I'm back from the garden brand that sells only through its own web shop. They want a robotic lawn mower for private lawns up to 500 m², 150,000 a year, and owners must not have to lay a boundary wire.

Three things are fixed. The dock has two sprung pins 42 mm apart, 122 mm above the ground, and gives 25.2 V at 1.7 A. The satellite reference station radios its corrections at 868 MHz. The battery is their existing pack: 21.6 V, 2.55 Ah, 90 x 66 x 41 mm.

It should mow for an hour at 50 W average, be charged again within two hours, and get through the whole lawn in a day. It should cut at least 160 mm wide, with the grass height adjustable from 20 to 60 mm. Gardens have 30% slopes and 20 mm path edges. It stays out all season and gets hosed down, so the electronics need IP66.

EN 50636-2-107 applies. Hands and feet must be kept from the blades, which must stand still two seconds after a stop or a lift. People hit the stop with a fist (250 N), force anything that turns by hand (3 N m), and the nose will meet trees (250 N).

Each mower travels alone in a parcel: at most 600 x 430 x 320 mm and 12 kg without packing. Returns hurt this customer most. Their returns desk must be able to swap a cracked cover or a wheel with hand tools and no new leak test, and the owner should be able to change the battery with a screwdriver.

It will sell at €799, so we need to leave the factory at about €290. We are a plastics moulder with an assembly line. Our moulds take two side slides at most, and we have no paint line.

**Design reasoning**

**What a slope and a path edge ask of the wheels**

I start with the hill. On 30%, with a tenth of the weight lost to rolling in grass, a 12 kg mower needs 118 N x (0.287 + 0.096) = 45 N. On two wheels of 120 mm radius that is 2.7 N m each. A 25 W brushless motor with a 70:1 planetary box gives 2.5 N m continuously and 5 at peak. So I set myself 11 kg instead of 12. At the 10.9 kg I end with, the hill takes 2.5 N m each. A direct-drive hub motor would need seventy times the torque of this small motor, which means copper and magnets that €290 doesn't allow. At 39 rpm the mower travels 0.49 m/s.

Drive at the front or at the tail? Tail drive gains grip uphill. Front drive brings the big wheels to a path edge first and keeps the nose, with its camera, 180 mm ahead of the turning centre, so the tail swings over lawn already crossed. I choose front drive with two trailing casters, and accept the loss of grip. About two thirds of the weight, 71 N, should rest on the drive wheels. Lifting them over 20 mm takes 71 N x 66 mm / 2 = 2.4 N m each.

The wheel is PP-GF30 with an orange TPE tread moulded on, keyed through 15 holes, with two staggered rows of 16 lugs. The load acts at the tread's middle, 17.5 mm outside the nearer of two adjacent 6001 bearings, whose centres are 8 mm apart. If one wheel carries the whole mower, the outer bearing sees 107 N x 25.5 / 8 = 340 N, a seventh of its static rating of 2.4 kN. The motor shaft should carry only torque, so the axle takes it through a 3 mm key and can float 1 mm along it. The bearings sit in a die-cast aluminium housing, bored in one chucking. Four screws on a 50 mm square hold it to the wall behind; the wheel's 3.6 N m of tilt pulls about 36 N on each of two. The axle is turned stainless steel, and the wheel hub is sintered stainless steel.

**One dry room under loose covers**

I could seal the outer body. Then every cracked cover would be a leak, and the seam would have to run round the wheel arches. Instead a tub of 462 x 252 mm carries everything, and a lid closes it on 14 screws and an endless silicone cord squeezed by a quarter. The covers hang outside, and all but the shell and the guard can be swapped without disturbing its seals: each arch liner has two screws of its own, and a clear pane of 66 x 29 mm, glued in from inside, seals the display's opening under its window. The tub is PP-GF30: stiff, and indifferent to water. The lid is PC-ABS because the display's window and pane, the vent and two flexible antennas are glued to it, and PP takes glue badly. The tub's two slides, our limit, form the pads for the drive units.

Apart from the PP arch liners and the PC window and light ring, the covers are ASA in its own colour, since it weathers without paint. Six clips hold the top panel, with a notch at the tail to pry it off. Three ribs behind the bumper end about 1 mm short of the tub's front wall, so a blow at their height closes that gap and goes into the tub, while one on the lip below goes through the bumper's four screws.

Leads from outside enter by four sealed sockets: camera, light ring, satellite antenna and charging contacts. The three in the lid stand on a plinth above standing water. The satellite antenna lies under the round cap, with open sky above and a 170 mm board as its ground plane; that board also carries the status lights. Both lie outside the dry room, so they are potted together in clear resin, with the ends of their leads, before they go into the panel. Position comes from satellites, corrected by the reference station, and a 140° camera in the nose sees obstacles. The charging contacts sit in the tail at the dock's height, and the mower reverses in.

The stop button needs no hole in the lid. Its two magnets come down to 1 mm above the lid, and two Hall sensors beneath clear a latch that brakes all three motors without the controller. The spring gives 6 N at rest and 13 N at the end of the 8 mm stroke. Each caster stem drops 8 mm when the tail is lifted and takes a magnet away from a Hall sensor in the tub; the controller then stops the motors.

**Small blades, and forty millimetres by hand**

A rigid bar blade hits a stone with its whole mass. I use three pivoting blades of hardened 420 steel, 35 x 18 x 0.6 mm, which fold back. Their outer corners run at 90 mm radius, so the cut is 180 mm wide. At 2,800 rpm the motor's 0.17 N m makes 50 W and the tips move at 26 m/s. The disc hangs directly on the motor shaft. A guard dish rises and falls with the motor, and a comb round sides and tail reaches 3 mm below the blades with 9 mm gaps. It is open ahead to let grass in, where the bumper stands some 215 mm in front of the blade tips. The hand hold in the floor is 100 mm ahead of them.

An electric height drive would add a motor, a driver and a lead, and the price rules it out. A 2 mm thread would want twenty turns. So a knob turns 320° and drives a drum 22:68, whose three ramps lift the motor's cup 40 mm. Weight and boot together ask about 12 N, or 12 N x 40 mm / 5.6 rad = 0.09 N m at the knob. The ramps climb at about 29°, too steep to trust to friction, so a sprung ball holds the knob: 22 N x tan 30° x 12 mm = 0.15 N m. The drum is acetal and the pinion PA6, moulded onto its shaft. An EPDM bellows closes the gap between cup and tub.

**Putting it together, and taking it apart**

The drive units are built aside and go into the tub lead first, with the arch liners over them. Then come the height gear, the cutter motor in its cup, the main board and the lift sensors. The lid is built up with its boards, plugged in while held above the tub, and screwed down. Battery, hatch, boot and guard follow, and the housing is leak-tested before the other covers go on. These, casters, knob, wheels and blades come last. The cutter's lead has a loop for the 40 mm stroke, and the battery's lead is long enough to bring the pack out before unplugging.

For a new shell, the knob comes off, the panel unclips, three plugs come out and six screws free it. For a wheel, a screwdriver pushes the cover off from behind, through the windows under its catches, and three M5 screws follow. Two more screws behind the wheel free the arch liner.

**Against the note**

- Size and mass: met, 545 x 385 x 285 mm of 600 x 430 x 320, and 10.9 kg of 12.
- Cut width and height: met, 180 mm for the 160 asked, 20 to 60 mm.
- 500 m² in a day: to be tested. 0.49 m/s x 0.16 m of useful width is 280 m² an hour at best, so two runs and one charge should do.
- An hour at 50 W: to be tested. The pack holds 55 Wh, but the cutter alone can draw 50 W in thick grass.
- Charging: 2.55 Ah / 1.7 A = 1.5 h plus the taper at the end; to be tested.
- 30% slope: the motors need 2.46 of their rated 2.5 N m, so the only reserve is their peak. Grip is to be tested, because weight moves to the casters uphill and wet grass may let the wheels slip. The slope alone takes 31 N of push from wheels that carry under 68 N, a grip of at least 0.45; if wet grass gives less, more weight must move over them.
- 20 mm edge: to be tested. At the lowest setting the comb's tips stand 17 mm up. Going up, its tail passes over the edge at 17 + 20 x 70 / 290 = 21.8 mm; coming down, its front teeth clear the edge by 17 - 20 x 224 / 290 = 1.6 mm. A comb 2 mm longer would touch both ways. Pulling both casters up needs 36 N x 33.5 / 18 = 67 N, nearly the load on the drive wheels, so it may need a run-up; to be tested. With barely 2 mm to spare, the comb is to be tested on soft turf as well as against feet; if it drags, its teeth must be shorter. The controller must take edges head-on at full speed, when the mower carries 1.3 J against the 36 N x 20 mm = 0.7 J that lifts the tail; the casters' blow may eat half of the 1.3 J, but 30 N of pull over the 33.5 mm of the climb adds 1 J.
- IP66: to be tested. The light ring's board and the satellite antenna have only their resin for a seal; 1 mm of it over the antenna leaves 2.9 - 1 = 1.9 mm under the cap, and reception is to be tested with it. The housing's weak spot is the battery hatch: the bay opens into the dry room through the lead's hole, so the owner refits part of the seal. Should it leak after repeated refits, the lead needs a sealed socket in the bay's roof.
- Hands, feet and the two-second stop: missed when only the nose is lifted, since the casters stay down and tilt can't count within the 17° of a 30% slope; otherwise to be tested. The nose needs a lift sensor, still to be worked out, and the hand hold, so near the blades on the guard's open side, must move to the tail, where room is tight. The blades brake by shorted windings. The rest of EN 50636-2-107 is still to be checked clause by clause.
- 3 N m on the knob: to be tested. The end stop at 38 mm radius takes 79 N, which bends the knob's rib with only about 16 of ASA's 40 MPa, but the same 79 N pushes sideways on a panel that is merely clipped down; if it shifts, it needs screws.
- 250 N on stop and nose: to be tested, once the bending of the shell's floor under the stop and of the bumper's lip and shelf is worked out.
- No boundary wire: to be tested under trees.
- Dock, station and battery: met. The contacts lie 42 mm apart and 122 mm up, an 868 MHz radio is on board, and the pack has its own bay, with 0.7 mm to spare a side.
- Covers and wheels without a leak test: met for all but shell and guard. The drive housings' screws clamp O-rings, so the arch liners' own screws sit 45 mm from the axle, clear of the housing's flange, which ends at 31 mm. The display window's glue would be a seal too, but for the pane beneath. With the shell off, the knob shaft's O-ring lies open, so the lid must get a retainer over it. The guard's screws also clamp the boot, which needs a clamp of its own. Whether a wheel cover leaves its square catches unbroken is to be tested. Battery by screwdriver: met, four screws.
- Two slides, no paint: met.
- Cost: not costed; the parts must be priced against the €290 before release. The hand-set height, self-coloured covers and small geared motors serve it.

The nose's lift sensor, the hand hold in the tail, the retainer over the knob shaft's O-ring and the boot's own clamp are not in the model below yet. All four hold up its release, and must be in before we cut moulds.

design.py (build123d, millimetres) builds the pieces and their assembly, and ends with product, the parts list, where each made piece names the folder of its shop programs. Its other words: bodies: what moves as one, the first standing still; joins: how the copies of a body hold; joints: a tree, each at 0 in the pose drawn; holds_by: the pair that keeps a setting, or hand, or load; lifted: off the floor for this move; stops: copies that meet at the end of a range; couples: gears, screws, belts and cables; followers: pushed along until they touch; rolls: how it runs on the floor; springs: their two ends; cables: drawn only; order: each copy with the way it comes from, and how far; show: about six seconds of the product at work; along: threaded on before the wire is fixed; limbs: a latch, tab or flap that bends as part of its piece; yearly: how many are made in a year; spec: the ratings, loads, sizes and flows of such a product; turn: leaves its place by turning; drives: what moves each axis. Part 1 of 4:

FILE: design.py
"""Robotic lawn mower with front-wheel drive. The origin is on the ground under the drive axle; the mower drives toward -x."""

import math
from collections import namedtuple
from functools import cache

from build123d import *


# General
WALL, TUB_WALL, TRIM_WALL = 3.0, 3.5, 2.5
DRAFT, LEAD_IN = 1.0, 0.5
FINE_DRAFT, PIN_DRAFT = 0.6, 0.55  # on guides and ribs; in bores that fit
BOARD_T = 1.6
SIDES = (-1, 1)  # left, right
Tapping = namedtuple("Tapping", "d pilot clear boss")
BIG, SMALL, STOPPER = Tapping(3.9, 3.1, 4.4, 8.6), Tapping(2.9, 2.3, 3.3, 6.6), Tapping(6.3, 4.75, 6.8, 12)

# Axes
AXLE_Z = 120
KNOB_X, KNOB_TURN = 56, 320
MODULE, PINION_TEETH, DRUM_TEETH, BACKLASH = 1.5, 22, 68, 0.3
DISC_X = KNOB_X + MODULE * (PINION_TEETH + DRUM_TEETH) / 2
CUT_LOW, CUT, CUT_HIGH = 20, 40, 60  # height of the blades over the ground
CASTER_X, CASTER_Y, CASTER_TRAIL, CASTER_R, CASTER_DROP = 270, 84, 20, 38, 8

# Shell: rails of the left half from nose to tail, as (x, y, z)
ARCH_R, ARCH_LIP = 131, 7
BAND_X, BAND_Z, BAND_R, BAND_RISE, BAND_FLARE = -3, 125, 133, 1.0, 2.5  # the raised band round each arch, which runs out toward the tail
FLOOR_Z = 212  # the sunk floor under the top panel
NOSE_SEAM_Z = 166
SEAM_X, SEAM_Z, SEAM_RISE, SEAM_GAP = 128, 154, 0.043, 0.4
SHELL_HEM = [(x, y, 145) for x, y in [(-177, 0), (-175, -60), (-170, -112), (-161, -153), (-145, -177), (-112, -188), (-62, -191), (0, -192),
                                      (62, -192), (128, -190), (195, -185), (265, -175), (323, -159), (355, -123), (365, -66), (367, 0)]]
SHELL_SHOULDER = [(-174, 0, 186), (-172, -60, 187), (-167, -111, 189), (-158, -151, 191), (-141, -174, 196), (-107, -185, 215), (-60, -187, 245), (0, -187, 259),
                  (62, -187, 248), (128, -186, 229), (194, -181, 217), (261, -170, 209), (316, -153, 205), (345, -119, 204), (354, -64, 205), (356, 0, 205)]
SHELL_RIDGE = [(-162, 0, 198), (-160, -58, 199), (-156, -107, 201), (-147, -143, 205), (-132, -163, 214), (-101, -172, 232), (-57, -173, 253), (0, -173, 265),
               (62, -173, 257), (128, -172, 235), (192, -164, 224), (258, -153, 219), (307, -138, 215), (331, -109, 213), (339, -60, 214), (341, 0, 214)]
SHELL_CREST = [(-140, 0, 207), (-139, -55, 207), (-137, -100, 209), (-130, -131, 213), (-117, -147, 221), (-90, -152, 236), (-52, -152, 254), (0, -151, 264),
               (62, -151, 256), (128, -153, 235), (191, -151, 226), (257, -142, 222), (301, -127, 218), (322, -102, 217), (329, -57, 217), (331, 0, 217)]
SHELL_WELL = [(-88, 0, 220), (-87, -45, 220), (-85, -83, 220), (-81, -110, 221), (-72, -127, 224), (-56, -134, 229), (-31, -137, 235), (8, -137, 240),
              (64, -138, 238), (128, -139, 231), (190, -138, 227), (256, -131, 223), (295, -117, 220), (313, -94, 219), (319, -54, 219), (321, 0, 219)]
SHELL_BLENDS = (3, 5, 5, 0)
SHELL_SCREWS = [(-62, 95), (140, 100), (290, 72)]  # each on both sides

# Top panel
PLATEAU_Z, PANEL_WALL, PANEL_GAP = 246, 2.6, 0.9
PANEL_FOOT = [(-72, 0, 226), (-71, -41, 226), (-68, -75, 226), (-63, -100, 227), (-54, -115, 229), (-40, -123, 233), (-19, -127, 238), (13, -128, 241),
              (66, -129, 240), (128, -128, 233), (188, -121, 229), (250, -112, 226), (281, -101, 225), (294, -81, 227), (298, -47, 229), (299, 0, 230)]
PANEL_BROW = [(-55, 0, 241), (-53, -31, 241), (-48, -57, 241), (-40, -79, 241), (-30, -95, 241), (-17, -106, 242), (1, -113, 243), (27, -117, 244),
              (70, -117, 244), (128, -110, 241), (187, -100, 240), (244, -91, 241), (274, -83, 242), (286, -68, 242), (289, -40, 242), (290, 0, 242)]
PANEL_TOP = [(x, y, PLATEAU_Z) for x, y in [(-42, 0), (-40, -25), (-35, -46), (-27, -63), (-17, -77), (-4, -88), (13, -96), (37, -101),
                                            (75, -101), (128, -91), (185, -80), (236, -72), (263, -66), (274, -55), (277, -32), (278, 0)]]
PANEL_BLENDS = (4, 3)
PANEL_FEET = [(-22, 28), (162, 62), (272, 30)]  # each on both sides
CLIPS = [(-20, 108), (172, 112), (252, 100)]  # each on both sides
CLIP_W, CLIP_T, CLIP_TIP_Z, CLIP_EYE_W, CLIP_EYE_H, CLIP_BARB = 14, 2.0, 205, 8, 5, 0.7
CLIP_RELEASE, PRY_W, PRY_DEPTH = 60, 12, 2.5  # a clip lets go at about 20 N; a blade goes into the notch at the tail

# Skirt: its first stations are straight steps, from the pillar of the arch down into the sunk field
SKIRT_KINKS = 3
SKIRT_HEM_X, SKIRT_HEM_Z, SKIRT_HEM_FALL = 124, 47, 0.03
SKIRT_HEM = [(96, -184), (168, -179), (180, -174), (215, -169), (250, -161), (284, -151), (316, -135), (336, -104), (344, -56), (346, 0)]
SKIRT_FOOT = [(96, -185, 56), (172, -180, 56), (184, -175, 57), (217, -171.5, 63), (252, -167, 68), (289, -158, 67), (323, -142, 65), (346, -109, 64), (355, -59, 65), (357, 0, 66)]
SKIRT_WAIST = [(96, -187, 106), (198, -180, 106), (210, -174, 107), (226, -171, 121), (254, -166, 126), (285, -156, 131), (314, -139, 135), (334, -106, 138), (341, -58, 140), (343, 0, 140)]
SKIRT_BROW = [(96, -187.5, 116), (201, -180.5, 115), (208, -179, 121), (225, -177, 127), (255, -171, 132), (288, -161, 137), (319, -144, 141), (340, -110, 144), (347, -60, 145), (349, 0, 145)]
SKIRT_TOP = [(96, -189.5), (201, -182), (208, -181), (226, -179), (257, -174), (292, -166), (327, -151), (353, -116), (360, -63), (362, 0)]
SKIRT_BLENDS = (3, 2, 2)
SKIRT_FRONT_SCREW, SKIRT_REAR_SCREW = (150, 170, 148), (303, 106, 88)  # y on both sides, z at the top of the shelf
SHELF_T, SHELF_DRAFT = 2.2, 0.55
PORT_W, PORT_H, PORT_Z, PORT_X, PORT_LEAN = 88, 44, 122, 356, 6  # the charging block in the tail
CONTACT_X, CONTACT_Y = 352, 21
CONTACT_L, CONTACT_W, CONTACT_T, CONTACT_HOLE_AT, CONTACT_TAB_W, CONTACT_TAB_L, CONTACT_BEND, CONTACT_CORNER = 28, 22, 0.8, 7, 6.3, 12, 1.0, 2
FLAG_L, FLAG_GRIP, FLAG_BARREL, FLAG_DROP = 12, 7.5, 3.4, 5  # flag receptacles for 6.3 x 0.8 tabs

# Nose and bumper, from the middle to the left arch
NOSE_FOOT_Z = 90
NOSE_TOP = [(-176, 0), (-174, -60), (-169, -112), (-160, -152), (-144, -176), (-108, -187)]
NOSE_FOOT = [(-166, 0), (-164, -59), (-159, -110), (-151, -149), (-137, -171), (-104, -183)]
NOSE_NOTCH = [(134, 70), (108, 146)]  # (y, z) of the opening for the dark trim
NOSE_SCREWS = [(-163, 55, 155), (-145, 143, 118)]  # x at the tip of the boss, y on both sides
BUMPER_BROW = [(-169, 0, 86), (-167, -59, 86), (-162, -110, 86), (-153, -149, 86), (-138, -171, 86), (-104, -183, 86)]
BUMPER_TIP = [(-181, 0, 66), (-179, -60, 66), (-174, -111, 67), (-164, -150, 69), (-145, -172, 73), (-104, -184, 76)]
BUMPER_CHIN = [(-171, 0, 56), (-169, -58, 56), (-164, -107, 56), (-154, -143, 59), (-138, -164, 64), (-104, -176, 69)]
BUMPER_HEM = [(-158, 0, 54), (-156, -54, 54), (-152, -100, 54), (-147, -135, 55), (-133, -157, 59), (-104, -170, 64)]
BUMPER_BLENDS = (3, 5, 2, 0)
BUMPER_SCREWS = [(-119, 25), (-119, 62)]  # each on both sides

# Wheel arch liner: heights count along the axle from the middle of the mower
LINER_R, LINER_BACK_R, LINER_KNEE, LINER_RIM, LINER_CUT_Z = 130, 115, 151, 177, 72
LINER_SCREW_X, DRIVE_HEAD_HOLE = 45, 9  # it has its own screws, and comes off over the heads of the drive unit's

# Cap, light ring and height knob
CAP_R, CAP_TOP_R, CAP_Z, CAP_BAND, CAP_TOP_Z = 93, 53, 263, 7, 285
CAP_WELL_R, CAP_WELL_Z = 46, 266
DRAIN_R, DRAIN_Z, DRAIN_HOLE = 8, 243, 22  # takes rain from the knob's well past the ring board
CAP_SCREWS = [(sx * 48, sy * 48) for sx in SIDES for sy in SIDES]
RING_Z, RING_IN_R, COLLAR_R, COLLAR_BLEND = 256, 89.2, 91, 2.5
RING_BOARD_Z, RING_BOARD_R = 250, 85
CAP_LEADS, CAP_LEAD_HOLE = (-45, 33), 16  # where a lead and its plug go down from the cap, on both sides
ANTENNA_X, ANTENNA_W, ANTENNA_H = -61, 32, 9
KNOB_R, KNOB_Z, KNOB_TOP_Z, KNOB_BAR, SCOOP_R, SCOOP_DEPTH = 45.3, 267, 284.5, 16, 38, 10
STOP_RIB_R, DETENTS = 38, 9

# Camera turret
TURRET_X, TURRET_Z, TURRET_L, TURRET_W, TURRET_H = -150, 214, 36, 60, 33
TURRET_TOP_L, TURRET_TOP_W = 18, 52
TURRET_SCREW = (-140, 17)  # on both sides
LENS_Z, GLASS_X, GLASS_W, GLASS_H, GLASS_T, CAMERA_FOOT = 232, -148.4, 34, 18, 1.1, 1.5
CAMERA_LEAD_X, CAMERA_HOLE_L, CAMERA_HOLE_W = -126, 14, 24  # the angled plug passes

# Stop button
STOP_X, STOP_Y, STOP_L, STOP_W, STOP_TOP_Z, BEZEL_Z, BEZEL_FLARE = 83, -113, 44, 28, 258, 249, 12
STOP_FLANGE_Z, STOP_TIP_Z, STOP_LEG_X, STOP_TRAVEL = 233, 209, 13, 8
STOP_GUIDE_Z, STOP_SPIGOT_D, STOP_SPIGOT_Z = 219, 8.6, 226  # the legs stand in their guides while the spring is still free
STOP_SPRING = dict(wire=1.0, outer=11, active_coils=10, free_length=50, fitted_length=STOP_TOP_Z - TRIM_WALL - FLOOR_Z)

# Drive wheel: heights count along the axle from the middle of the mower
WHEEL_R, TREAD_R, COVER_R, WHEEL_IN, WHEEL_OUT = 120.3, 113, 94, 152, 191
LUGS, LUG_PHASE, SHOULDER_R, SHOULDER_W = 16, 6.5, 107.5, 4
RIM_R, RIM_IN, RIM_OUT, WEB_AT, WHEEL_POCKET_R, WHEEL_RIBS = 108.8, 155, 187.5, 174, 88.5, 15
CATCHES, CATCH_AT, CATCH_W, CATCH_BARB = 5, 182, 16, 0.5
STAR = [(52, -91), (82, -143), (83, -160)]  # (radius, angle) round one arm of the sunk star
STAR_ARMS, STAR_DEPTH, STAR_SLOPE, BADGE_R, BADGE_OUT = 5, 5.5, 45, 29, 192.5

# Drive unit, along the axle in the same way
MOTOR_FACE, GEARBOX_D, GEARBOX_L, WHEEL_MOTOR_D, WHEEL_MOTOR_L, MOTOR_SCREW_R = 126, 48, 48, 44, 50, 21
PILOT_D, MOTOR_SHAFT_D, MOTOR_SHAFT_END = 29, 10, 139.5
KEY_W, KEY_TOP, KEY_START, KEY_END = 3, 6.2, 129, 139  # a DIN 6885 key 3 x 3 x 10; its top counts from the axis
PAD_FACE, PAD_BORE, PAD_RING_D, FLANGE_T, FLANGE_W, FLANGE_SCREWS = 138, 50, 51, 4, 62, 50
BEARING_AT, BEARING_D, BEARING_W, SEAL_D, SEAL_W, NOSE_END = 142, 28, 8, 24, 6, 166  # two 6001 bearings, a 16 x 24 x 6 lip seal
SEAL_SEAT, SEAL_LIP_D, SPACER_AT = 164.5, 21, MOTOR_FACE + 2.1
AXLE_D, AXLE_FLAT, AXLE_START, AXLE_END, AXLE_COLLAR_D = 12, 5, 129, 173, 16
AXLE_FLOAT = 1  # the bearings alone place the axle; it slides on the key
AXLE_SOCKET_END, KEYWAY_END = MOTOR_SHAFT_END + AXLE_FLOAT, KEY_END + AXLE_FLOAT
HUB_START = BEARING_AT + 2 * BEARING_W
AXLE_FLAT_START, AXLE_TAP, AXLE_DRILL = HUB_START - 0.5, 12, 15
HUB_D, HUB_T, HUB_SPIGOT_D, HUB_END, WHEEL_SCREW_R = 54, 7, 20, 177, 20
HUB_END_WALL, HUB_SCREW_HOLE = 3.5, 5.3  # a wall over the axle's end seats the whole face of the sealing washer
HUB_BORE_END = HUB_END - HUB_END_WALL
HUB_NOSE, HUB_NOSE_L = 0.4, 1.1  # a 20 degree lead for the lip seal
SEAL_WASHER_T = 0.5
SHAFT_D, SHAFT_FLAT = 8, 3  # cutter and knob shafts; the flat counts from the axis

# Tub and lid
TUB_X, TUB_L, TUB_W, TUB_CORNER, TUB_Z, RIM_Z, TUB_DRAFT = 99, 462, 252, 50, 88, 172, 1.2
TUB_FLOOR = TUB_Z + TUB_WALL
RIM_FLANGE, SEAL_OFFSET, SEAL_CORD, GROOVE_W, GROOVE_DEPTH = 5.5, 1, 3.5, 4.6, 2.6
LID_SCREWS = [(-142, 55), (-72, 136), (48, 136), (112, 136), (195, 136), (270, 136), (340, 55)]  # each on both sides
EAR_L, LID_GUSSET_Y, LID_GUSSET_H, TUB_GUSSET_Y, TUB_GUSSET_H = 10.6, 6.6, 14, 2.9, 24
GRIP_X, GRIP_L, GRIP_W, GRIP_DEPTH = -82, 28, 96, 26  # a hand hold under the nose, 100 ahead of the blades
LID_TOP_Z, LID_DRAFT = 200, 3
LID_ROOF = LID_TOP_Z - TUB_WALL
POD_X, POD_L, POD_W, POD_CORNER, POD_DRAFT, FASCIA_T = 222, 84, 104, 10, 2, 2.5
POD_TOP_Z = PLATEAU_Z - FASCIA_T
POD_ROOF = POD_TOP_Z - TUB_WALL
KEY_X, KEY_PITCH, KEYS, KEY_D, DISPLAY_X, SWITCH_H = -16, 21, 4, 12, 19, 5  # from the middle of the pod
MAT_L, MAT_W, MAT_T, WEB_D, WEB_T, BEAD_W, BEAD_H, BEAD_SQUEEZE = 22, 85, 1.4, 17, 0.6, 1.4, 1.0, 0.55
MAT_Z = POD_ROOF + BEAD_SQUEEZE - BEAD_H - MAT_T
PANE_L, PANE_W, PANE_T = 29, 66, 1.5
FRAME_T, FRAME_FENCE = 2, 1.3
FRAME_EARS = [(KEY_X + sx * 16, sy * 26) for sx in SIDES for sy in SIDES]
# Every lead enters by a sealed socket, fitted from inside on an O-ring: M8 to IEC 61076-2-104, and SMA for the antenna
Bulkhead = namedtuple("Bulkhead", "d pitch ring flange nut_af nut_h")
M8, SMA = Bulkhead(8, 1, 8, 13.5, 13, 4), Bulkhead(6.35, 0.706, 6.5, 12, 8, 2)
BULKHEAD_CORD, BULKHEAD_GROOVE, BULKHEAD_L, BULKHEAD_BACK, COUPLING_L, ELBOW_Z, ELBOW_L, LEAD_D = 1.5, 1.15, 14, 9, 5.5, 22, 20, 3
PLINTH_X, PLINTH_L, PLINTH_W, PLINTH_Z, PLINTH_PITCH = 8, 24, 62, 213, 20  # it stands above the water on lid and shell
ANTENNA_INLET, CAMERA_INLET, RING_INLET = ((PLINTH_X, k * PLINTH_PITCH) for k in (-1, 0, 1))
CHARGE_INLET, CAMERA_GAP = (316, 53), 8
VENT_AT, WIFI_AT, RADIO_AT = (-90, 76), (-30, 100), (-15, -102)  # the vent lies over the buzzer
BAY_X, BAY_L, BAY_W, BAY_TOP_Z, BAY_LEAD_X = 268, 96, 72, 134, 233
PACK_L, PACK_W, PACK_H, PACK_Z, PACK_PLAY, BAY_RIB_Z = 90, 66, 41, 89.5, 2.2, 89.5
PLUG_L, PLUG_W, PLUG_H, PLUG_DEPTH = 6, 12, 16, 6
FOAM_X, FOAM_L, FOAM_W, FOAM_T, FOAM_CORNER = 278, 56, 50, 5, 4
GASKET_T, GASKET_W, GASKET_SQUEEZE = 3, 4.5, 1.0  # closed-cell EPDM sponge: about 120 N shuts it
GASKET_INSIDE = (BAY_L + 1, BAY_W + 1, 4.5)  # length, width, corner
GASKET_OUTSIDE = (BAY_L + 1 + 2 * GASKET_W, BAY_W + 1 + 2 * GASKET_W, 4.5 + GASKET_W)
HATCH_L, HATCH_W, HATCH_Z = GASKET_OUTSIDE[0] + 2, GASKET_OUTSIDE[1] + 2, TUB_Z - GASKET_T + GASKET_SQUEEZE - WALL
HATCH_SCREW_X, HATCH_SCREW_Y, HATCH_RIB_H, HATCH_RIB_T = 35, 46, 6.5, 2.2
HATCH_SCREWS = [(sx * HATCH_SCREW_X, sy * HATCH_SCREW_Y) for sx in SIDES for sy in SIDES]

# Height unit
WELL_R, WELL_Z, SPIGOT_Z, SPIGOT_R, GUIDE_R, GUIDE_OUT_R = 52, 108, 100, 36.5, 33.3, 37.6
GEAR_Z = WELL_Z + TUB_WALL
GEAR_TOP_Z, KEEPER_Z = GEAR_Z + 8, GEAR_Z + 8.5
KEEPER_SCREWS = [(52, 27), (165, 49)]  # each on both sides
DRUM_IN_R, DRUM_OUT_R, RAMPS = 37.9, 41.6, 3
DRUM_TURN = KNOB_TURN * PINION_TEETH / DRUM_TEETH
RAMP_RISE = (CUT_HIGH - CUT_LOW) / DRUM_TURN  # mm a degree
PINION_HUB_D, DETENT_R, BALL_D, DIMPLE, DIMPLE_FLANK = 13, 12, 4.5, 1.0, 30
BALL_Z = GEAR_TOP_Z + BALL_D / 2 - DIMPLE
# 22 N on the ball: the knob holds 0.15 N m against 0.08 without friction, and turns with 0.6 when dry
DETENT_SPRING = dict(wire=0.8, outer=4.5, active_coils=12, free_length=20.7, fitted_length=17)
DETENT_SEAT_Z = BALL_Z + 1.7
DETENT_TOP_Z = DETENT_SEAT_Z + DETENT_SPRING["fitted_length"]
STOPPER_L, STOPPER_POINT = 13, 1.6  # the screw that shuts the pocket; its point centres the spring
STOPPER_Z = DETENT_TOP_Z + STOPPER_L - STOPPER_POINT
SHAFT_Z, SHAFT_TOP_Z, KNOB_HUB_Z, SHAFT_TAP, SHAFT_DRILL = 95, 273, 258, 9, 12
SHAFT_GROOVE_AT, SHAFT_GROOVE_W, SHAFT_GROOVE_D = 6, 2, 6.5  # keys the shaft into the pinion

# Cutter: heights count from the blades
CUP_R, CUP_FOOT, CUP_FLOOR, CUP_TOP, LUG_AT, LUG_R = 33.5, 24, 36, 120, 106.5, 2.1
CUTTER_MOTOR_D, CUTTER_MOTOR_L, CUTTER_PILOT_D, CUTTER_SCREW_R, GUARD_SCREW_R = 54, 58, 22, 17, 26.3
CUTTER_RING_D, GUARD_R, GUARD_RIM_AT, GUARD_SCREWS, GUARD_RIB_R, GUARD_RIB_H = 42, 97, 2, 6, 31.3, 6
COMB_W, COMB_PITCH, COMB_TEETH, COMB_TIP_AT = 6, 9, 29, -3  # gaps of 9 keep fingers out; it is open ahead for the grass, and clears a path edge of 20
BOOT_T, BOOT_FOLDS, BOOT_IN_R, BOOT_OUT_R = 0.8, 3, 38, 49.5  # the folds push 2.5 N at most against the cutter's 9 N of weight
BOOT_CUFF_T, BOOT_SQUEEZE, GARTER_CORD = 1.6, 0.3, 2.5
DISC_R, DISC_RIM_AT, DISC_HUB_AT, DISC_SCREW_R, DISC_SPIGOT_D, DISC_HUB_TOP, DISC_BOSS_TOP, HUB_PLAY = 74, 1.6, 8, 15, 16, 30, 19.5, 0.08
BLADES, BLADE_L, BLADE_W, BLADE_T, BLADE_PIVOT_R, BLADE_HOLE, BLADE_HOLE_AT, BLADE_BEVEL, BLADE_LAND = 3, 35, 18, 0.6, 65, 6.8, 7, 18, 0.05
INSERT_D, INSERT_L, INSERT_AT = 5, 6, DISC_RIM_AT + 1  # M4 heat-set inserts, set from above on a land
PIVOT_HEAD_D, PIVOT_HEAD_H, PIVOT_SHOULDER_D, PIVOT_THREAD_L, PIVOT_SOCKET, PIVOT_SOCKET_DEPTH = 10, 2.6, 6.5, 7, 2.5, 1.8

# Caster
FORK_TOP_Z, FORK_GAP, FORK_HUB_Z = 83, 26, 100
FORK_SIDE = [(-14, 83), (13, 83), (31, 38), (27, 29), (13, 29), (-15, 76)]
STEM_D, STEM_Z, STEM_TOP_Z, STEM_COLLAR_D, STEM_COLLAR_H, STEM_GROOVE_D, STEM_GROOVE_W = 8, 81, 146, 12, 2, 7, 0.95
BUSH_FLANGE_T, BUSH_TOP_Z, BUSH_SCREW_Y, DOME_R, DOME_Z = 4, 133, 27, 11.8, 150
PIN_D, PIN_L, PIN_HEAD_D, PIN_HEAD_H, PIN_GROOVE_D, PIN_GROOVE_W, FORK_CHEEK = 6, 38, 10, 2, 5, 0.75, 17.4
PIN_GROOVE_AT, FORK_WAIST_Z, BUSH_WAIST_Z = 2 * FORK_CHEEK + 0.4, 90, 117
STEM_SEAT_D, FORK_BORE, MAGNET_H = 5.1, 7.95, 3

# Boards, with their screws and sockets in their own frames
MAIN_X, MAIN_Z, MAIN_L, MAIN_W = -40, 152, 156, 200
MAIN_HOLES = [(x, y) for x in (-68, 6, 72) for y in (-92, 92)] + [(-68, 0), (20, 0)]
MAIN_SOCKETS = dict(battery=(66, -70), charge=(66, 70), left=(66, -38), right=(66, 38), cutter=(66, 0), lift_left=(57, -92), lift_right=(57, 92),
                    stop_a=(40, -92), stop_b=(24, -92), display=(30, 92), ring=(-14, 92), vision=(-70, -70), antenna=(-30, -84))
VISION_X, VISION_Z, VISION_L, VISION_W = -78, 187, 70, 90
VISION_HOLES = [(sx * 30, sy * 40) for sx in SIDES for sy in SIDES]
VISION_SOCKETS = dict(camera=(-28, 20), main=(-28, -12), wifi=(18, -16), radio=(29, -6))
DISPLAY_Z, DISPLAY_L, DISPLAY_W = 229, 72, 92
DISPLAY_HOLES = [*FRAME_EARS, *((29, side * 39) for side in SIDES)]
DISPLAY_SOCKET, PLUNGER_Z = (KEY_X, 0), DISPLAY_Z + BOARD_T + SWITCH_H + 0.2
RING_SOCKET = (-25, 58)
HALL_L, HALL_W, HALL_SENSOR_END, HALL_SOCKET_X, HALL_SCREW_X, HALL_PIN = 33, 16, 4, 13, 24, (0, 5)
STOP_SENSOR_Z = LID_ROOF - 0.5


# ---------------------------------------------------------------- Features


def slope(angle):
    return math.tan(math.radians(angle))


def polar(radius, angle):
    return radius * math.cos(math.radians(angle)), radius * math.sin(math.radians(angle))


def both(points):
    """The points and their mirror images on the other side of the mower."""
    return [(x, side * y) for x, y in points for side in SIDES]


def outline(points, plane=Plane.XY, radius=0):
    """A polygon with rounded corners, as a sketch on a plane."""
    face = Face(Wire.make_polygon(points))
    return plane * (face.fillet_2d(radius, face.vertices()) if radius else face)


def turned(points):
    """A section of (radius, z), revolved about z."""
    return Solid.revolve(outline(points, Plane.XZ), 360, Axis.Z)


def post(d, root, tip, draft=DRAFT):
    """A round boss or core pin along z, d across at its root and narrower at its tip."""
    return turned([(0, root), (d / 2, root), (d / 2 - abs(tip - root) * slope(draft), tip), (0, tip)])


def rod(d, z0, z1):
    return Solid.make_cylinder(d / 2, abs(z1 - z0), Plane.XY.offset(min(z0, z1)))


def tapered(face, root, tip, draft=DRAFT):
    """A sketch on z = 0, drawn from root to tip with draft."""
    way = math.copysign(1, tip - root)
    solid = Solid.extrude(Pos(0, 0, root) * face, (0, 0, tip - root))
    sides = [f for f in solid.faces() if abs(f.normal_at().Z) < 0.5]
    return solid.draft(sides, Plane((0, 0, root), z_dir=(0, 0, way)), draft) if draft else solid


def rounded(length, width, radius):
    face = Face.make_rect(length, width)
    return face.fillet_2d(radius, face.vertices()) if radius else face


def pad(length, width, radius, root, tip, draft=DRAFT):
    """A rounded rectangle along z, of that size at its root."""
    return tapered(rounded(length, width, radius), root, tip, draft)


def rib(a, b, thick, root, tip, draft=FINE_DRAFT):
    """A straight rib from a to b in plan."""
    (x0, y0), (x1, y1) = a, b
    return Pos((x0 + x1) / 2, (y0 + y1) / 2) * Rot(0, 0, math.degrees(math.atan2(y1 - y0, x1 - x0))) * pad(math.dist(a, b), thick, 0, root, tip, draft)


def across(face, reach=300):
    """A side view (x, z), drawn right through the mower."""
    return Solid.extrude(Plane.XZ.offset(reach) * face, (0, 2 * reach, 0))


def softened(solid, radius, z):
    """The solid with its edges at that height rounded."""
    return solid.fillet(radius, [e for e in solid.edges() if abs((e @ 0).Z - z) + abs((e @ 0.5).Z - z) < 1e-4])


def sector(r0, r1, z0, z1, middle, angle):
    return Rot(0, 0, middle - angle / 2) * Solid.revolve(outline([(r0, z0), (r1, z0), (r1, z1), (r0, z1)], Plane.XZ), angle, Axis.Z)


def countersink(d, z, way, size=LEAD_IN):
    """The lead-in of a bore whose mouth lies at z; the bore runs up from there if way is 1, down if -1."""
    return turned([(0, z), (d / 2 + size, z), (d / 2 - 1, z + way * (size + 1)), (0, z + way * (size + 1))])


def gusset(y, thick, z, inner, outer):
    """A rib along x that stands on the level z; inner and outer are (x, z) at the ends of its sloping edge."""
    (x0, z0), (x1, z1) = inner, outer
    way = math.copysign(1, z0 - z)
    return rib((x0, y), (x1, y), thick, z, z0 + way).split(Plane((x0, 0, z0), z_dir=(way * (z0 - z1), 0, way * (x1 - x0))), Keep.BOTTOM)


def flatted(d, flat, z0, z1):
    """A round shaft or bore with a flat on its +x side."""
    return rod(d, z0, z1).cut(Pos(flat, -d, z0 - 1) * Solid.make_box(d, 2 * d, z1 - z0 + 2))


def cored(d, z0, waist, z1, flat=None):
    """A moulded bore, d across where its two pins meet and wider toward its ends; a flat lies on its +x side."""
    side = lambda r: [(r + abs(z - waist) * slope(PIN_DRAFT), z) for z in sorted({z0, waist, z1})]
    bore = turned([(0, z0), *side(d / 2), (0, z1)])
    return bore.cut(across(outline([*side(flat)[::-1], (d, z0), (d, z1)]))) if flat else bore


def gear(teeth, phase=0.0):
    """The outline of a 20 degree involute gear."""
    pitch = MODULE * teeth / 2
    base, tip, root = pitch * math.cos(math.radians(20)), pitch + MODULE, pitch - 1.25 * MODULE

    def half_angle(r):
        involute = lambda a: math.tan(a) - a
        return math.degrees((math.pi * MODULE - BACKLASH) / (4 * pitch) + involute(math.radians(20)) - involute(math.acos(min(base / r, 1))))

    start = max(base, root)
    radii, edges = [start + (tip - start) * k / 4 for k in range(5)], []
    for k in range(teeth):
        at, following = phase + k * 360 / teeth, phase + (k + 1) * 360 / teeth
        for side in SIDES:
            edges.append(Edge.make_spline([polar(r, at + side * half_angle(r)) for r in radii]))
            if root < base:
                edges.append(Edge.make_line(polar(root, at + side * half_angle(root)), polar(base, at + side * half_angle(base))))
        edges.append(Edge.make_three_point_arc(polar(tip, at - half_angle(tip)), polar(tip, at), polar(tip, at + half_angle(tip))))
        edges.append(Edge.make_three_point_arc(polar(root, at + half_angle(root)), polar(root, (at + following) / 2), polar(root, following - half_angle(root))))
    return Face(Wire(edges))


def axle_frame(side):
    """Its z runs outward along the drive axle, its y upward."""
    return Plane((0, 0, AXLE_Z), (-side, 0, 0), (0, side, 0)).location


def lengthwise(y, z):
    """Its z runs toward the tail, its y upward."""
    return Plane((0, y, z), (0, 1, 0), (1, 0, 0)).location


UPSIDE_DOWN = Rot(180, 0, 0)


# ---------------------------------------------------------------- Sculpted skins


def rail(points, kinks=0):
    """A loop through the left half's points and their mirror images; the first kinks steps are straight."""
    edges = []
    for side in SIDES:
        p = [Vector(v.X, -side * v.Y, v.Z) for v in map(Vector, points)]
        ends = [(p[kinks], p[kinks + 1] - p[kinks]), (p[-1], p[-1] - p[-2])]
        ways = [Vector(0, way.Y, 0) if abs(at.Y) < 1e-6 else way for at, way in ends]
        edges += [Edge.make_line(a, b) for a, b in zip(p, p[1:kinks + 1])]
        edges.append(Edge.make_spline(p[kinks:], ways, parameters=list(range(len(p) - kinks)), scale=False))
    ends = [v for v in map(Vector, (points[0], points[-1])) if abs(v.Y) > 1e-6]
    return Wire(edges + [Edge.make_line(v, (v.X, -v.Y, v.Z)) for v in ends])


def bands(rails, blends):
    """The strips between rails: two rails for a ruled strip, three for the blend that rounds a crease by its size."""
    rails = [[Vector(p) for p in points] for points in rails]
    strips, start = [], rails[0]
    for before, crease, after, size in zip(rails, rails[1:], rails[2:], [*blends, *[0] * len(rails)]):
        a, b = ([p + (q - p) * min(size / (q - p).length, 0.4) for p, q in zip(crease, other)] for other in (before, after))
        strips.append([start, a])
        if size:
            strips.append([a, [(p + q + c * 2) / 4 for p, q, c in zip(a, b, crease)], b])
        start = b
    return strips + [[start, rails[-1]]]


def skin(rails, blends=(), kinks=0):
    """A solid through a stack of rails, of which the first and the last are flat."""
    faces = [Face(rail(points, kinks)) for points in (rails[0], rails[-1])]
    for strip in bands(rails, blends):
        faces += Shell.make_loft([rail(points, kinks) for points in strip], ruled=len(strip) == 2).faces()
    return Solid(Shell(faces))


def sheet_between(face, back, blends):
    """A wall between two stacks of rails that end on a plane across the mower."""
    faces = []
    for strip in bands([*face, *back[::-1], face[0]], (*blends, 0, 0, *blends[::-1])):
        halves = [[min(rail(points).edges(), key=lambda e: -side * (e @ 0.5).Y) for points in strip] for side in SIDES]
        faces += Shell.make_loft([Wire(edges) for edges in zip(*halves)], ruled=len(strip) == 2).faces()
    sheet = Shell(faces)
    last = Vector(face[0][-1]).X
    rims = Wire.combine([e for e in sheet.edges() if abs((e @ 0.5).X - last) < 1e-4])
    return Solid(Shell([*sheet.faces(), *map(Face, rims)]))


def inset(rails, wall, first=None, last=None):
    """The rails of the surface that lies a wall further in. first, last: (normal, distance) by which a flat end moves."""
    rails, moved = [[Vector(p) for p in points] for points in rails], []
    for i, points in enumerate(rails):
        row = []
        for j, p in enumerate(points):
            along = sum(((b - a).normalized() for a, b in zip(points[max(j - 1, 0):j + 1], points[max(j, 1):j + 2])), Vector())
            along = Vector(0, along.Y, 0) if abs(p.Y) < 1e-6 else along
            steps = [rails[k + 1][j] - rails[k][j] for k in (i - 1, i) if 0 <= k < len(rails) - 1]
            planes = [(along.cross(step).normalized(), -wall) for step in steps]
            planes += [(Vector(end[0]).normalized(), end[1]) for end, k in ((first, 0), (last, len(rails) - 1)) if end and i == k]
            (n, a), (m, b) = planes[0], planes[-1]
            c = n.dot(m)
            row.append(p + ((n * (a - b * c) + m * (b - a * c)) / (1 - c * c) if c < 0.9999 else n * a))
        moved.append(row)
    return moved


def spread(points, by, z=None):
    """A rail moved outward in plan, and set to a height."""
    points = [Vector(p) for p in points]
    fence = [[(p.X, p.Y, level) for p in points] for level in (0, 1)]
    return [Vector(q.X, q.Y, p.Z if z is None else z) for p, q in zip(points, inset(fence, -by)[0])]


def raised(points, by):
    return [Vector(p) + Vector(0, 0, by) for p in points]


def seam_z(x):
    return SEAM_Z + SEAM_RISE * (x - SEAM_X)


def below_seam(lift=0.0):
    """All that lies under the shell's hem."""
    return across(outline([(-300, 0), (450, 0), (450, seam_z(450) + lift), (0, seam_z(0) + lift), (0, NOSE_SEAM_Z + lift), (-300, NOSE_SEAM_Z + lift)]))


def arches(more=0.0):
    """The room for the wheels, with the chamfer of the arch's lip."""
    r = ARCH_R + more
    section = [(0, 160), (r, 160), (r, 184), (r + ARCH_LIP, 197), (r + ARCH_LIP, 300), (0, 300)]
    return [axle_frame(side) * Rot(0, 0, -90) * turned(section) for side in SIDES]


def arch_tunnel(more=0.0):
    return axle_frame(-1) * Rot(0, 0, -90) * rod(2 * (ARCH_R + more), -300, 300)


def arch_bands():
    """The room of the raised bands; their edge slopes down into the flank."""
    r = BAND_R
    section = [(0, 160), (r + 2 * BAND_FLARE, 160), (r + BAND_FLARE, 178), (r, 195), (0, 195)]
    return [Pos(BAND_X, 0, BAND_Z - AXLE_Z) * axle_frame(side) * Rot(0, 0, -90) * turned(section) for side in SIDES]


@cache
def shell_body(depth=0.0):
    """The shell as a solid, or what lies that deep under its surface."""
    rails = [SHELL_HEM, SHELL_SHOULDER, SHELL_RIDGE, SHELL_CREST, SHELL_WELL, spread(SHELL_WELL, -1, FLOOR_Z)]
    body = skin(inset(rails, depth, ((0, 0, -1), depth), ((0, 0, 1), -depth)) if depth else rails, SHELL_BLENDS)
    plinth = pad(TURRET_L + 2 - 2 * depth, TURRET_W + 2 - 2 * depth, 6 - depth, TURRET_Z - 20 - depth, TURRET_Z - depth, 2)
    return body.fuse(Pos(TURRET_X + TURRET_L / 2, 0) * plinth)


def panel_rails(depth=0.0):
    rails = [raised(spread(SHELL_WELL, -PANEL_GAP), -0.2), PANEL_FOOT, PANEL_BROW, PANEL_TOP]
    return [raised(rails[0], -1.05 * depth), *inset(rails, depth)[1:3], raised(PANEL_TOP, -depth)] if depth else rails


@cache
def under_panel():
    """All that lies under the middle of the panel's wall."""
    rails = panel_rails(PANEL_WALL / 2)
    return skin([spread(rails[0], 60, 170), spread(rails[0], 60), *rails], (0, 0, *PANEL_BLENDS))


def skirt_rails(depth=0.0):
    hem = [(x, y, SKIRT_HEM_Z - SKIRT_HEM_FALL * (x - SKIRT_HEM_X)) for x, y in SKIRT_HEM]
    rails = [hem, SKIRT_FOOT, SKIRT_WAIST, SKIRT_BROW, [(x, y, seam_z(x) - SEAM_GAP) for x, y in SKIRT_TOP]]
    return inset(rails, depth, ((-SKIRT_HEM_FALL, 0, -1), 0.5), ((-SEAM_RISE, 0, 1), 0.5)) if depth else rails


def port_block(depth, end):
    """The charging block, that much smaller all round, up to x = end."""
    return lengthwise(0, PORT_Z) * pad(PORT_W + 2 - 2 * depth, PORT_H + 2 - 2 * depth, 8 - depth, 334 - depth, end, 2)


def nose_rails(depth=0.0, past=0.5):
    rails = [[(x, y, z) for x, y in points] for points, z in ((NOSE_FOOT, NOSE_FOOT_Z), (NOSE_TOP, NOSE_SEAM_Z - SEAM_GAP))]
    return inset(rails, depth, ((0, 0, -1), past), ((0, 0, 1), past)) if depth else rails


def bumper_rails(depth=0.0):
    foot, top = nose_rails(WALL + 0.3, 0)
    rails = [BUMPER_HEM, BUMPER_CHIN, BUMPER_TIP, BUMPER_BROW, raised(foot, -1), top]
    rails = inset(rails, depth, last=((0, 0, 1), 0)) if depth else rails
    return [[*points[:-1], Vector(BUMPER_HEM[-1][0], Vector(points[-1]).Y, Vector(points[-1]).Z)] for points in rails]


# ---------------------------------------------------------------- Covers


def pod(more, top):
    """The keypad's pod on the lid, that much larger all round, up to a height."""
    root = LID_ROOF - 1
    grow = 2 * more + 2 * (POD_TOP_Z - root) * slope(POD_DRAFT)
    return Pos(POD_X, 0) * pad(POD_L + grow, POD_W + grow, POD_CORNER + grow / 2, root, top, POD_DRAFT)


def plinth(more, top):
    """The sockets' plinth on the lid, that much larger all round, up to a height."""
    root = LID_ROOF - 1
    grow = 2 * more + 2 * (PLINTH_Z - root) * slope(POD_DRAFT)
    return Pos(PLINTH_X, 0) * pad(PLINTH_L + grow, PLINTH_W + grow, 8 + grow / 2, root, top, POD_DRAFT)


def sided(points):
    """A place at each point and at its mirror image, with y pointing outward."""
    return [Pos(x, side * y) * Rot(0, 0, 90 - 90 * side) for x, y in points for side in SIDES]


def make_shell():
    under = FLOOR_Z - WALL
    with BuildPart() as shell:
        add([shell_body(), *(shell_body(-BAND_RISE) & band for band in arch_bands())])
        add([shell_body(WALL), below_seam(), *arches()], mode=Mode.SUBTRACT)
        # openings in the floor: keypad pod, plinth with a gap for the camera's lead, knob shaft, screws, drains
        add([pod(1, FLOOR_Z + 1), Pos(PLINTH_X - CAMERA_GAP / 2, 0) * pad(PLINTH_L + CAMERA_GAP + 3, PLINTH_W + 3, 8, under - 0.5, FLOOR_Z + 0.5, 0)], mode=Mode.SUBTRACT)
        holes = [((KNOB_X, 0), SHAFT_D + 1), *((at, BIG.clear) for at in both(SHELL_SCREWS)), *((at, 5) for at in both([(-55, 118), (KNOB_X, 18), (285, 105)]))]
        add([Pos(at) * rod(d, under - 0.5, FLOOR_Z + 0.5) for at, d in holes], mode=Mode.SUBTRACT)
        # spigot for the stop button's spring, and guides for its legs
        with Locations((STOP_X, STOP_Y)):
            add(softened(post(STOP_SPIGOT_D, FLOOR_Z - 1, STOP_SPIGOT_Z), 1.5, STOP_SPIGOT_Z))
            add(post(4.6, under, STOP_SPIGOT_Z - 2), mode=Mode.SUBTRACT)
            with GridLocations(2 * STOP_LEG_X, 0, 2, 1):
                add(post(14.2, FLOOR_Z - 1, STOP_GUIDE_Z))
                add([cored(9.8, under, FLOOR_Z - WALL / 2, STOP_GUIDE_Z), countersink(10, STOP_GUIDE_Z, -1)], mode=Mode.SUBTRACT)
        # slots for the panel's clips, each with a tooth that has a ramp each way
        tooth, ramp = CLIP_T / 2 - CLIP_BARB, CLIP_BARB / slope(CLIP_RELEASE)
        with Locations(*sided(CLIPS)):
            add(Pos(0, -0.4) * pad(CLIP_W + 2, CLIP_T + 2, 0, under - 0.5, FLOOR_Z + 0.5, 0), mode=Mode.SUBTRACT)
            section = outline([(tooth, under + ramp), (CLIP_T / 2, under), (2, under), (2, FLOOR_Z), (tooth + 1, FLOOR_Z), (tooth, under + 1)], Plane.YZ.offset(0.5 - CLIP_EYE_W / 2))
            add(Solid.extrude(section, (CLIP_EYE_W - 1, 0, 0)))
        # the turret's screws and the camera's lead
        deck = (TURRET_Z - WALL - 0.5, TURRET_Z + 1)
        add([*(Pos(at) * rod(BIG.clear, *deck) for at in both([TURRET_SCREW])), Pos(CAMERA_LEAD_X, 0) * pad(CAMERA_HOLE_L, CAMERA_HOLE_W, 5, *deck, 0)], mode=Mode.SUBTRACT)
    return shell.part


def clip_eyes(reach):
    """The windows of the panel's clips, drawn outward by reach."""
    eye = Pos(0, -CLIP_T, FLOOR_Z - WALL - 0.1) * Solid.make_box(CLIP_EYE_W, reach, CLIP_EYE_H, Plane.XY.shift_origin((-CLIP_EYE_W / 2, 0, 0)))
    return [place * eye for place in sided(CLIPS)]


def stop_bore(top):
    return Pos(STOP_X, STOP_Y) * pad(STOP_L + 0.7, STOP_W + 0.7, 8.35, STOP_FLANGE_Z - 2.5, top, FINE_DRAFT)


def ring_collar():
    root, toe, r = PLATEAU_Z - PANEL_WALL + 1, PLATEAU_Z - 0.2, COLLAR_R + 0.2
    section = outline([(COLLAR_R - 3.2, root), (r + COLLAR_BLEND + 0.1, root), (r + COLLAR_BLEND + 0.1, toe), (r, toe), (COLLAR_R, RING_Z),
                       (RING_IN_R - 0.2, RING_Z), (RING_IN_R - 0.3, RING_Z + 1.5), (COLLAR_R - 3, RING_Z + 1.5)])
    return Solid.revolve(Plane.XZ * section.fillet_2d(COLLAR_BLEND, [section.vertices().sort_by_distance((r, toe))[0]]), 360, Axis.Z)


def make_top_panel():
    under = PLATEAU_Z - PANEL_WALL
    bezel = (STOP_L + 6, STOP_W + 6, 11)
    with BuildPart() as panel:
        add(skin([*panel_rails(PANEL_WALL)[::-1], *panel_rails()], (*PANEL_BLENDS[::-1], 0, 0, *PANEL_BLENDS)))
        # bezel of the stop button, and its guide beneath
        add((Pos(STOP_X, STOP_Y) * softened(pad(STOP_L + 4.4, STOP_W + 4.4, 10.2, BEZEL_Z, STOP_FLANGE_Z, -BEZEL_FLARE), 1.2, BEZEL_Z)).cut(under_panel()))
        add((Pos(STOP_X, STOP_Y) * pad(bezel[0] + 1, bezel[1] + 1, 11.5, PLATEAU_Z, STOP_FLANGE_Z)) & under_panel())
        add(stop_bore(BEZEL_Z + 1), mode=Mode.SUBTRACT)
        # clips and feet
        grow = 2 * (PLATEAU_Z - CLIP_TIP_Z) * slope(FINE_DRAFT)
        clip = pad(CLIP_W + grow, CLIP_T + grow, 0, PLATEAU_Z, CLIP_TIP_Z, FINE_DRAFT)
        clip = clip.chamfer(0.7, None, clip.edges().group_by(Axis.Z)[0].sort_by(Axis.Y)[-1:])
        add([(place * clip) & under_panel() for place in sided(CLIPS)])
        add(clip_eyes(2 * CLIP_T), mode=Mode.SUBTRACT)
        with Locations(*both(PANEL_FEET)):
            add(post(8.6, under + 0.5, FLOOR_Z, FINE_DRAFT))
            add(post(5, FLOOR_Z, under, FINE_DRAFT), mode=Mode.SUBTRACT)
        # collar for the light ring, blended into the plateau, and the seats of its board
        with Locations((KNOB_X, 0)):
            add(ring_collar())
            with Locations(*CAP_SCREWS):
                add(post(7.4, under + 1, RING_BOARD_Z))
                add(post(SMALL.clear + 0.2, under, RING_BOARD_Z), mode=Mode.SUBTRACT)
            add([rod(DRAIN_HOLE, under - 1, PLATEAU_Z + 1), *(Pos(at) * rod(CAP_LEAD_HOLE, under - 1, PLATEAU_Z + 1) for at in both([CAP_LEADS]))], mode=Mode.SUBTRACT)
        add(pod(0.6, PLATEAU_Z + 1), mode=Mode.SUBTRACT)
        # notch to pry it off by
        x, _, z = SHELL_WELL[-1]
        add(Pos(x - PANEL_GAP, 0) * pad(2 * PRY_DEPTH, PRY_W, 1.5, FLOOR_Z, z + 6, 0), mode=Mode.SUBTRACT)
    return panel.part


def shelf(x, y0, y1, top, length, thick=SHELF_T, way=1):
    """A level shelf that starts at x and thickens toward its root for draft; top is its height 8 behind its edge."""
    rise = slope(SHELF_DRAFT)
    section = [(x, top - 8 * rise), (x + way * length, top + (length - 8) * rise), (x + way * length, top - thick - (length - 8) * rise), (x, top - thick + 8 * rise)]
    corners = [[Vector(px, y0 - abs(px - x) * rise * math.copysign(1, y1 - y0), pz) for px, pz in section], [Vector(px, y1, pz) for px, pz in section]]
    return Solid.make_loft([Wire.make_polygon(points) for points in corners], ruled=True)


def contact_places():
    """The contacts lie on the floor of the port, their tabs outward."""
    return [lengthwise(side * CONTACT_Y, PORT_Z) * Pos(0, 0, CONTACT_X) * Rot(0, 0, 90 - 90 * side) for side in SIDES]


def make_skirt():
    middle = skin(skirt_rails(WALL / 2), SKIRT_BLENDS, SKIRT_KINKS)
    with BuildPart() as skirt:
        add(skin(skirt_rails(), SKIRT_BLENDS, SKIRT_KINKS))
        lean = Plane((PORT_X, 0, PORT_Z), z_dir=(1, 0, slope(PORT_LEAN)))
        add(port_block(0, PORT_X + 6).split(lean, Keep.BOTTOM))
        add([skin(skirt_rails(WALL), SKIRT_BLENDS, SKIRT_KINKS), port_block(WALL, CONTACT_X - WALL), arch_tunnel()], mode=Mode.SUBTRACT)
        # the pocket of the charging port, with a boss and a slot for each contact
        add(lengthwise(0, PORT_Z) * pad(PORT_W - 6, PORT_H - 6, 4, PORT_X + 6, CONTACT_X, 2), mode=Mode.SUBTRACT)
        with Locations(*contact_places()):
            with Locations((-CONTACT_HOLE_AT, 0)):
                add(post(SMALL.boss, -1, -10))
                add(post(SMALL.pilot, 0, -10, 0.5), mode=Mode.SUBTRACT)
            with Locations((CONTACT_L / 2 + CONTACT_BEND, 0)):
                add(pad(3, CONTACT_TAB_W + 0.8, 0, 0, -WALL, 0), mode=Mode.SUBTRACT)
        # shelves for the four screws
        for (x, y, z), length in ((SKIRT_FRONT_SCREW, 150), (SKIRT_REAR_SCREW, 70)):
            add([shelf(x - 8, side * (y - 5), side * 200, z, length) & middle for side in SIDES])
            with Locations(*both([(x, y)])):
                add(rod(BIG.clear, z - 4, z + 1), mode=Mode.SUBTRACT)
    return skirt.part


def nose_notch(more=0.0):
    (y0, z0), (y1, z1) = NOSE_NOTCH
    face = outline([(-y0 - more, z0), (y0 + more, z0), (y1 + more, z1 + more), (-y1 - more, z1 + more)], radius=12)
    return lengthwise(0, 0) * tapered(face, -190, -130, 3)


def make_nose():
    middle = skin(nose_rails(WALL / 2))
    with BuildPart() as nose:
        add([skin(nose_rails()), *(skin(nose_rails(-BAND_RISE, 0)) & band for band in arch_bands())])
        add([skin(nose_rails(WALL)), arch_tunnel(), nose_notch()], mode=Mode.SUBTRACT)
        for x, y, z in NOSE_SCREWS:
            for side in SIDES:
                add((lengthwise(side * y, z) * post(SMALL.boss + 0.5, x - 20, x)) & middle)
                add(lengthwise(side * y, z) * post(SMALL.pilot, x, x - 7.5, 0.5), mode=Mode.SUBTRACT)
    return nose.part


def bumper_behind(depth):
    """All that lies behind the bumper, from that deep under its surface."""
    rails = bumper_rails(depth)
    return skin([spread(rails[0], 1, 10), *rails, spread(rails[-1], 0, NOSE_SEAM_Z + 40)], (0, *BUMPER_BLENDS))


def make_bumper():
    middle = bumper_behind(WALL / 2)
    face, back = bumper_rails(), bumper_rails(WALL)
    with BuildPart() as bumper:
        add(sheet_between(face, back, BUMPER_BLENDS))
        add(arch_tunnel(), mode=Mode.SUBTRACT)
        # sockets for the nose's bosses
        for x, y, z in NOSE_SCREWS:
            for side in SIDES:
                add((lengthwise(side * y, z) * post(13.6, x - 20, x + TRIM_WALL)) & middle)
                add([lengthwise(side * y, z) * tool for tool in (post(8.4, x - 22, x), rod(SMALL.clear, x - 1, x + 4))], mode=Mode.SUBTRACT)
        # shelf under the tub, and ribs that bear on the tub's front wall
        x = BUMPER_SCREWS[0][0]
        add([shelf(x + 8, side * 75, -side * 1, TUB_Z, 75, WALL, -1) & middle for side in SIDES])
        with Locations(*both(BUMPER_SCREWS)):
            add(rod(BIG.clear, TUB_Z - 4, TUB_Z + 1), mode=Mode.SUBTRACT)
        add([(lengthwise(y, 122) * pad(2.6, 44, 0, -185, TUB_X - TUB_L / 2, FINE_DRAFT)) & middle for y in (-40, 0, 40)])
    return bumper.part


def liner_section(depth):
    return [(0, PAD_FACE + FLANGE_T + depth), (LINER_BACK_R - depth / 3, PAD_FACE + FLANGE_T + depth), (LINER_R - 1 - depth, LINER_KNEE + depth / 2), (LINER_R - depth, LINER_RIM), (0, LINER_RIM)]


def flange_screws():
    return [(sx * FLANGE_SCREWS / 2, sy * FLANGE_SCREWS / 2) for sx in SIDES for sy in SIDES]


def liner_screws():
    return [(side * LINER_SCREW_X, 0) for side in SIDES]


def make_arch_liner():
    back = PAD_FACE + FLANGE_T
    with BuildPart() as liner:
        revolve(outline(liner_section(0), Plane.XZ), Axis.Z)
        revolve(outline(liner_section(TRIM_WALL), Plane.XZ), Axis.Z, mode=Mode.SUBTRACT)
        split(bisect_by=Plane((0, LINER_CUT_Z - AXLE_Z, back), z_dir=(0, 1, -slope(5))))
        add(rod(56, back - 1, back + 4), mode=Mode.SUBTRACT)
        with Locations(*flange_screws()):
            add(rod(DRIVE_HEAD_HOLE, back - 1, back + 4), mode=Mode.SUBTRACT)
        with Locations(*liner_screws()):
            add(rod(BIG.clear, back - 1, back + 4), mode=Mode.SUBTRACT)
    return liner.part


def make_light_ring():
    with BuildPart() as ring:
        with BuildSketch(Plane.XZ):
            Polygon((RING_IN_R, RING_Z), (CAP_R, RING_Z), (CAP_R - 0.1, CAP_Z), (CAP_R - 3.3, CAP_Z), (CAP_R - 3.4, CAP_Z + 2), (RING_IN_R - 0.8, CAP_Z + 2), align=None)
        revolve(axis=Axis.Z)
    return ring.part


def cap_cone(radius):
    """Height of the cap's cone at a radius."""
    return CAP_TOP_Z - (radius - CAP_TOP_R) * (CAP_TOP_Z - CAP_Z - CAP_BAND) / (CAP_R - CAP_TOP_R)

def stop_rib(middle, z0, z1, draft):
    """One of the two ribs that end the knob's turn, at that angle; with a draft of 1 it narrows upward, with -1 downward."""
    half, lean = (360 - KNOB_TURN) / 4, draft * (z1 - z0) * slope(FINE_DRAFT)
    foot = 1.5 if draft > 0 else 0.9
    wedge = outline([polar(STOP_RIB_R + 4 * way, middle + side * half) for way, side in ((-1, -1), (1, -1), (1, 1), (-1, 1))])
    return tapered(wedge, z0, z1, draft * FINE_DRAFT) & turned([(STOP_RIB_R - foot, z0), (STOP_RIB_R + foot, z0), (STOP_RIB_R + foot - lean, z1), (STOP_RIB_R - foot + lean, z1)])


def make_cap():
    t, floor = TRIM_WALL, CAP_WELL_Z - TRIM_WALL
    with BuildPart() as cap:
        with BuildSketch(Plane.XZ) as section:
            Polygon((DRAIN_R + 0.25, DRAIN_Z), (DRAIN_R + 1.9, DRAIN_Z), (DRAIN_R + 2.2, floor),
                    (CAP_WELL_R + t, floor), (CAP_WELL_R + t + 0.4, CAP_TOP_Z - t), (CAP_TOP_R - 0.5, CAP_TOP_Z - t), (CAP_R - t - 0.1, CAP_Z + CAP_BAND - 1.7), (CAP_R - t, CAP_Z),
                    (CAP_R, CAP_Z), (CAP_R - 0.2, CAP_Z + CAP_BAND), (CAP_TOP_R, CAP_TOP_Z), (CAP_WELL_R + 0.4, CAP_TOP_Z), (CAP_WELL_R, CAP_WELL_Z), (DRAIN_R, CAP_WELL_Z), align=None)
            fillet([v for v in section.vertices() if v.Y == CAP_TOP_Z or v.Y == CAP_Z + CAP_BAND], 1.2)
        revolve(axis=Axis.Z)
        # index by which the knob is read
        layer = turned([(54, cap_cone(54) - 0.5), (70, cap_cone(70) - 0.5), (70, CAP_TOP_Z + 1), (54, CAP_TOP_Z + 1)])
        add(layer & tapered(outline([(0, -56), (-7, -65), (7, -65)]), CAP_TOP_Z + 0.5, CAP_TOP_Z - 8, 0), mode=Mode.SUBTRACT)
        # bosses, and the knob's end stop
        top = cap_cone(math.hypot(*CAP_SCREWS[0]))
        with Locations(*CAP_SCREWS):
            add(post(SMALL.boss + 0.4, top - 1.5, RING_BOARD_Z + BOARD_T, FINE_DRAFT))
            add(post(SMALL.pilot + 0.15, RING_BOARD_Z + BOARD_T, top - 3.5, 0.5), mode=Mode.SUBTRACT)
        add(stop_rib(90, CAP_WELL_Z - 0.5, CAP_WELL_Z + 5.5, 1))
    return cap.part


def scoop(more):
    """One finger scoop of the knob, that much larger all round."""
    face = (Face(Wire.make_circle(SCOOP_R + more)) & (Pos(KNOB_BAR / 2 - more + 50, 0) * Face.make_rect(100, 100))).face()
    face = face.fillet_2d(4 + more, [v for v in face.vertices() if v.X < KNOB_BAR])
    return tapered(face, KNOB_TOP_Z, KNOB_TOP_Z - SCOOP_DEPTH - more, 10)


def make_knob():
    t = 2.2
    with BuildPart() as knob:
        add(softened(post(2 * KNOB_R, KNOB_Z, KNOB_TOP_Z), 1.2, KNOB_TOP_Z))
        add(post(2 * (KNOB_R - t), KNOB_Z, KNOB_TOP_Z - t), mode=Mode.SUBTRACT)
        with PolarLocations(0, 2):
            add(scoop(t))
        add(post(13.4, KNOB_TOP_Z - 1, KNOB_HUB_Z, FINE_DRAFT))
        with PolarLocations(0, 2):
            add(scoop(0), mode=Mode.SUBTRACT)
        add([cored(SHAFT_D + 0.12, KNOB_HUB_Z, SHAFT_TOP_Z, SHAFT_TOP_Z, SHAFT_FLAT + 0.06), rod(4.5, SHAFT_TOP_Z, KNOB_TOP_Z), post(9, KNOB_TOP_Z, SHAFT_TOP_Z + 3)], mode=Mode.SUBTRACT)
        # the rib that meets the cap's end stop
        add(stop_rib(-90, CAP_WELL_Z + 0.6, KNOB_TOP_Z - 1, -1).cut(scoop(0.5), Rot(0, 0, 180) * scoop(0.5)))
        # a tick for each 5 mm of cutting height
        with PolarLocations(SCOOP_R + 3.2, DETENTS, -90):
            add(pad(4, 1.4, 0, KNOB_TOP_Z, KNOB_TOP_Z - 0.4, 0), mode=Mode.SUBTRACT)
    return knob.part


def turret_body(depth):
    """The turret as a solid, or the room that deep inside it."""
    foot = Pos(TURRET_X + TURRET_L / 2 - depth / 8, 0, TURRET_Z) * rounded(TURRET_L - 2.25 * depth, TURRET_W - 2 * depth, 5 - depth)
    top = Pos(TURRET_X + 1 + TURRET_TOP_L / 2 + depth / 6, 0, TURRET_Z + TURRET_H - depth) * rounded(TURRET_TOP_L - 1.7 * depth, TURRET_TOP_W - 1.8 * depth, 5 - depth)
    return softened(Solid.make_loft([foot.outer_wire(), top.outer_wire()], ruled=True), 3.5 - depth, TURRET_Z + TURRET_H - depth)


def turret_window(start):
    """The glass's rebate and the lens opening, from x = start."""
    return lengthwise(0, LENS_Z) * pad(GLASS_W + 2, GLASS_H + 2, 3, start, GLASS_X, 0).fuse(pad(GLASS_W - 10, GLASS_H - 5, 3, GLASS_X, GLASS_X + 2.2, 0))


def make_turret():
    roof = TURRET_Z + TURRET_H - TRIM_WALL
    with BuildPart() as turret:
        add(turret_body(0))
        add([turret_body(TRIM_WALL), turret_window(TURRET_X - 1)], mode=Mode.SUBTRACT)
        with Locations(*both([TURRET_SCREW])):
            add(post(8, roof + 1, TURRET_Z + CAMERA_FOOT, FINE_DRAFT))
            add(post(BIG.pilot + 0.1, TURRET_Z + CAMERA_FOOT, roof - 0.5, 0.5), mode=Mode.SUBTRACT)
    return turret.part
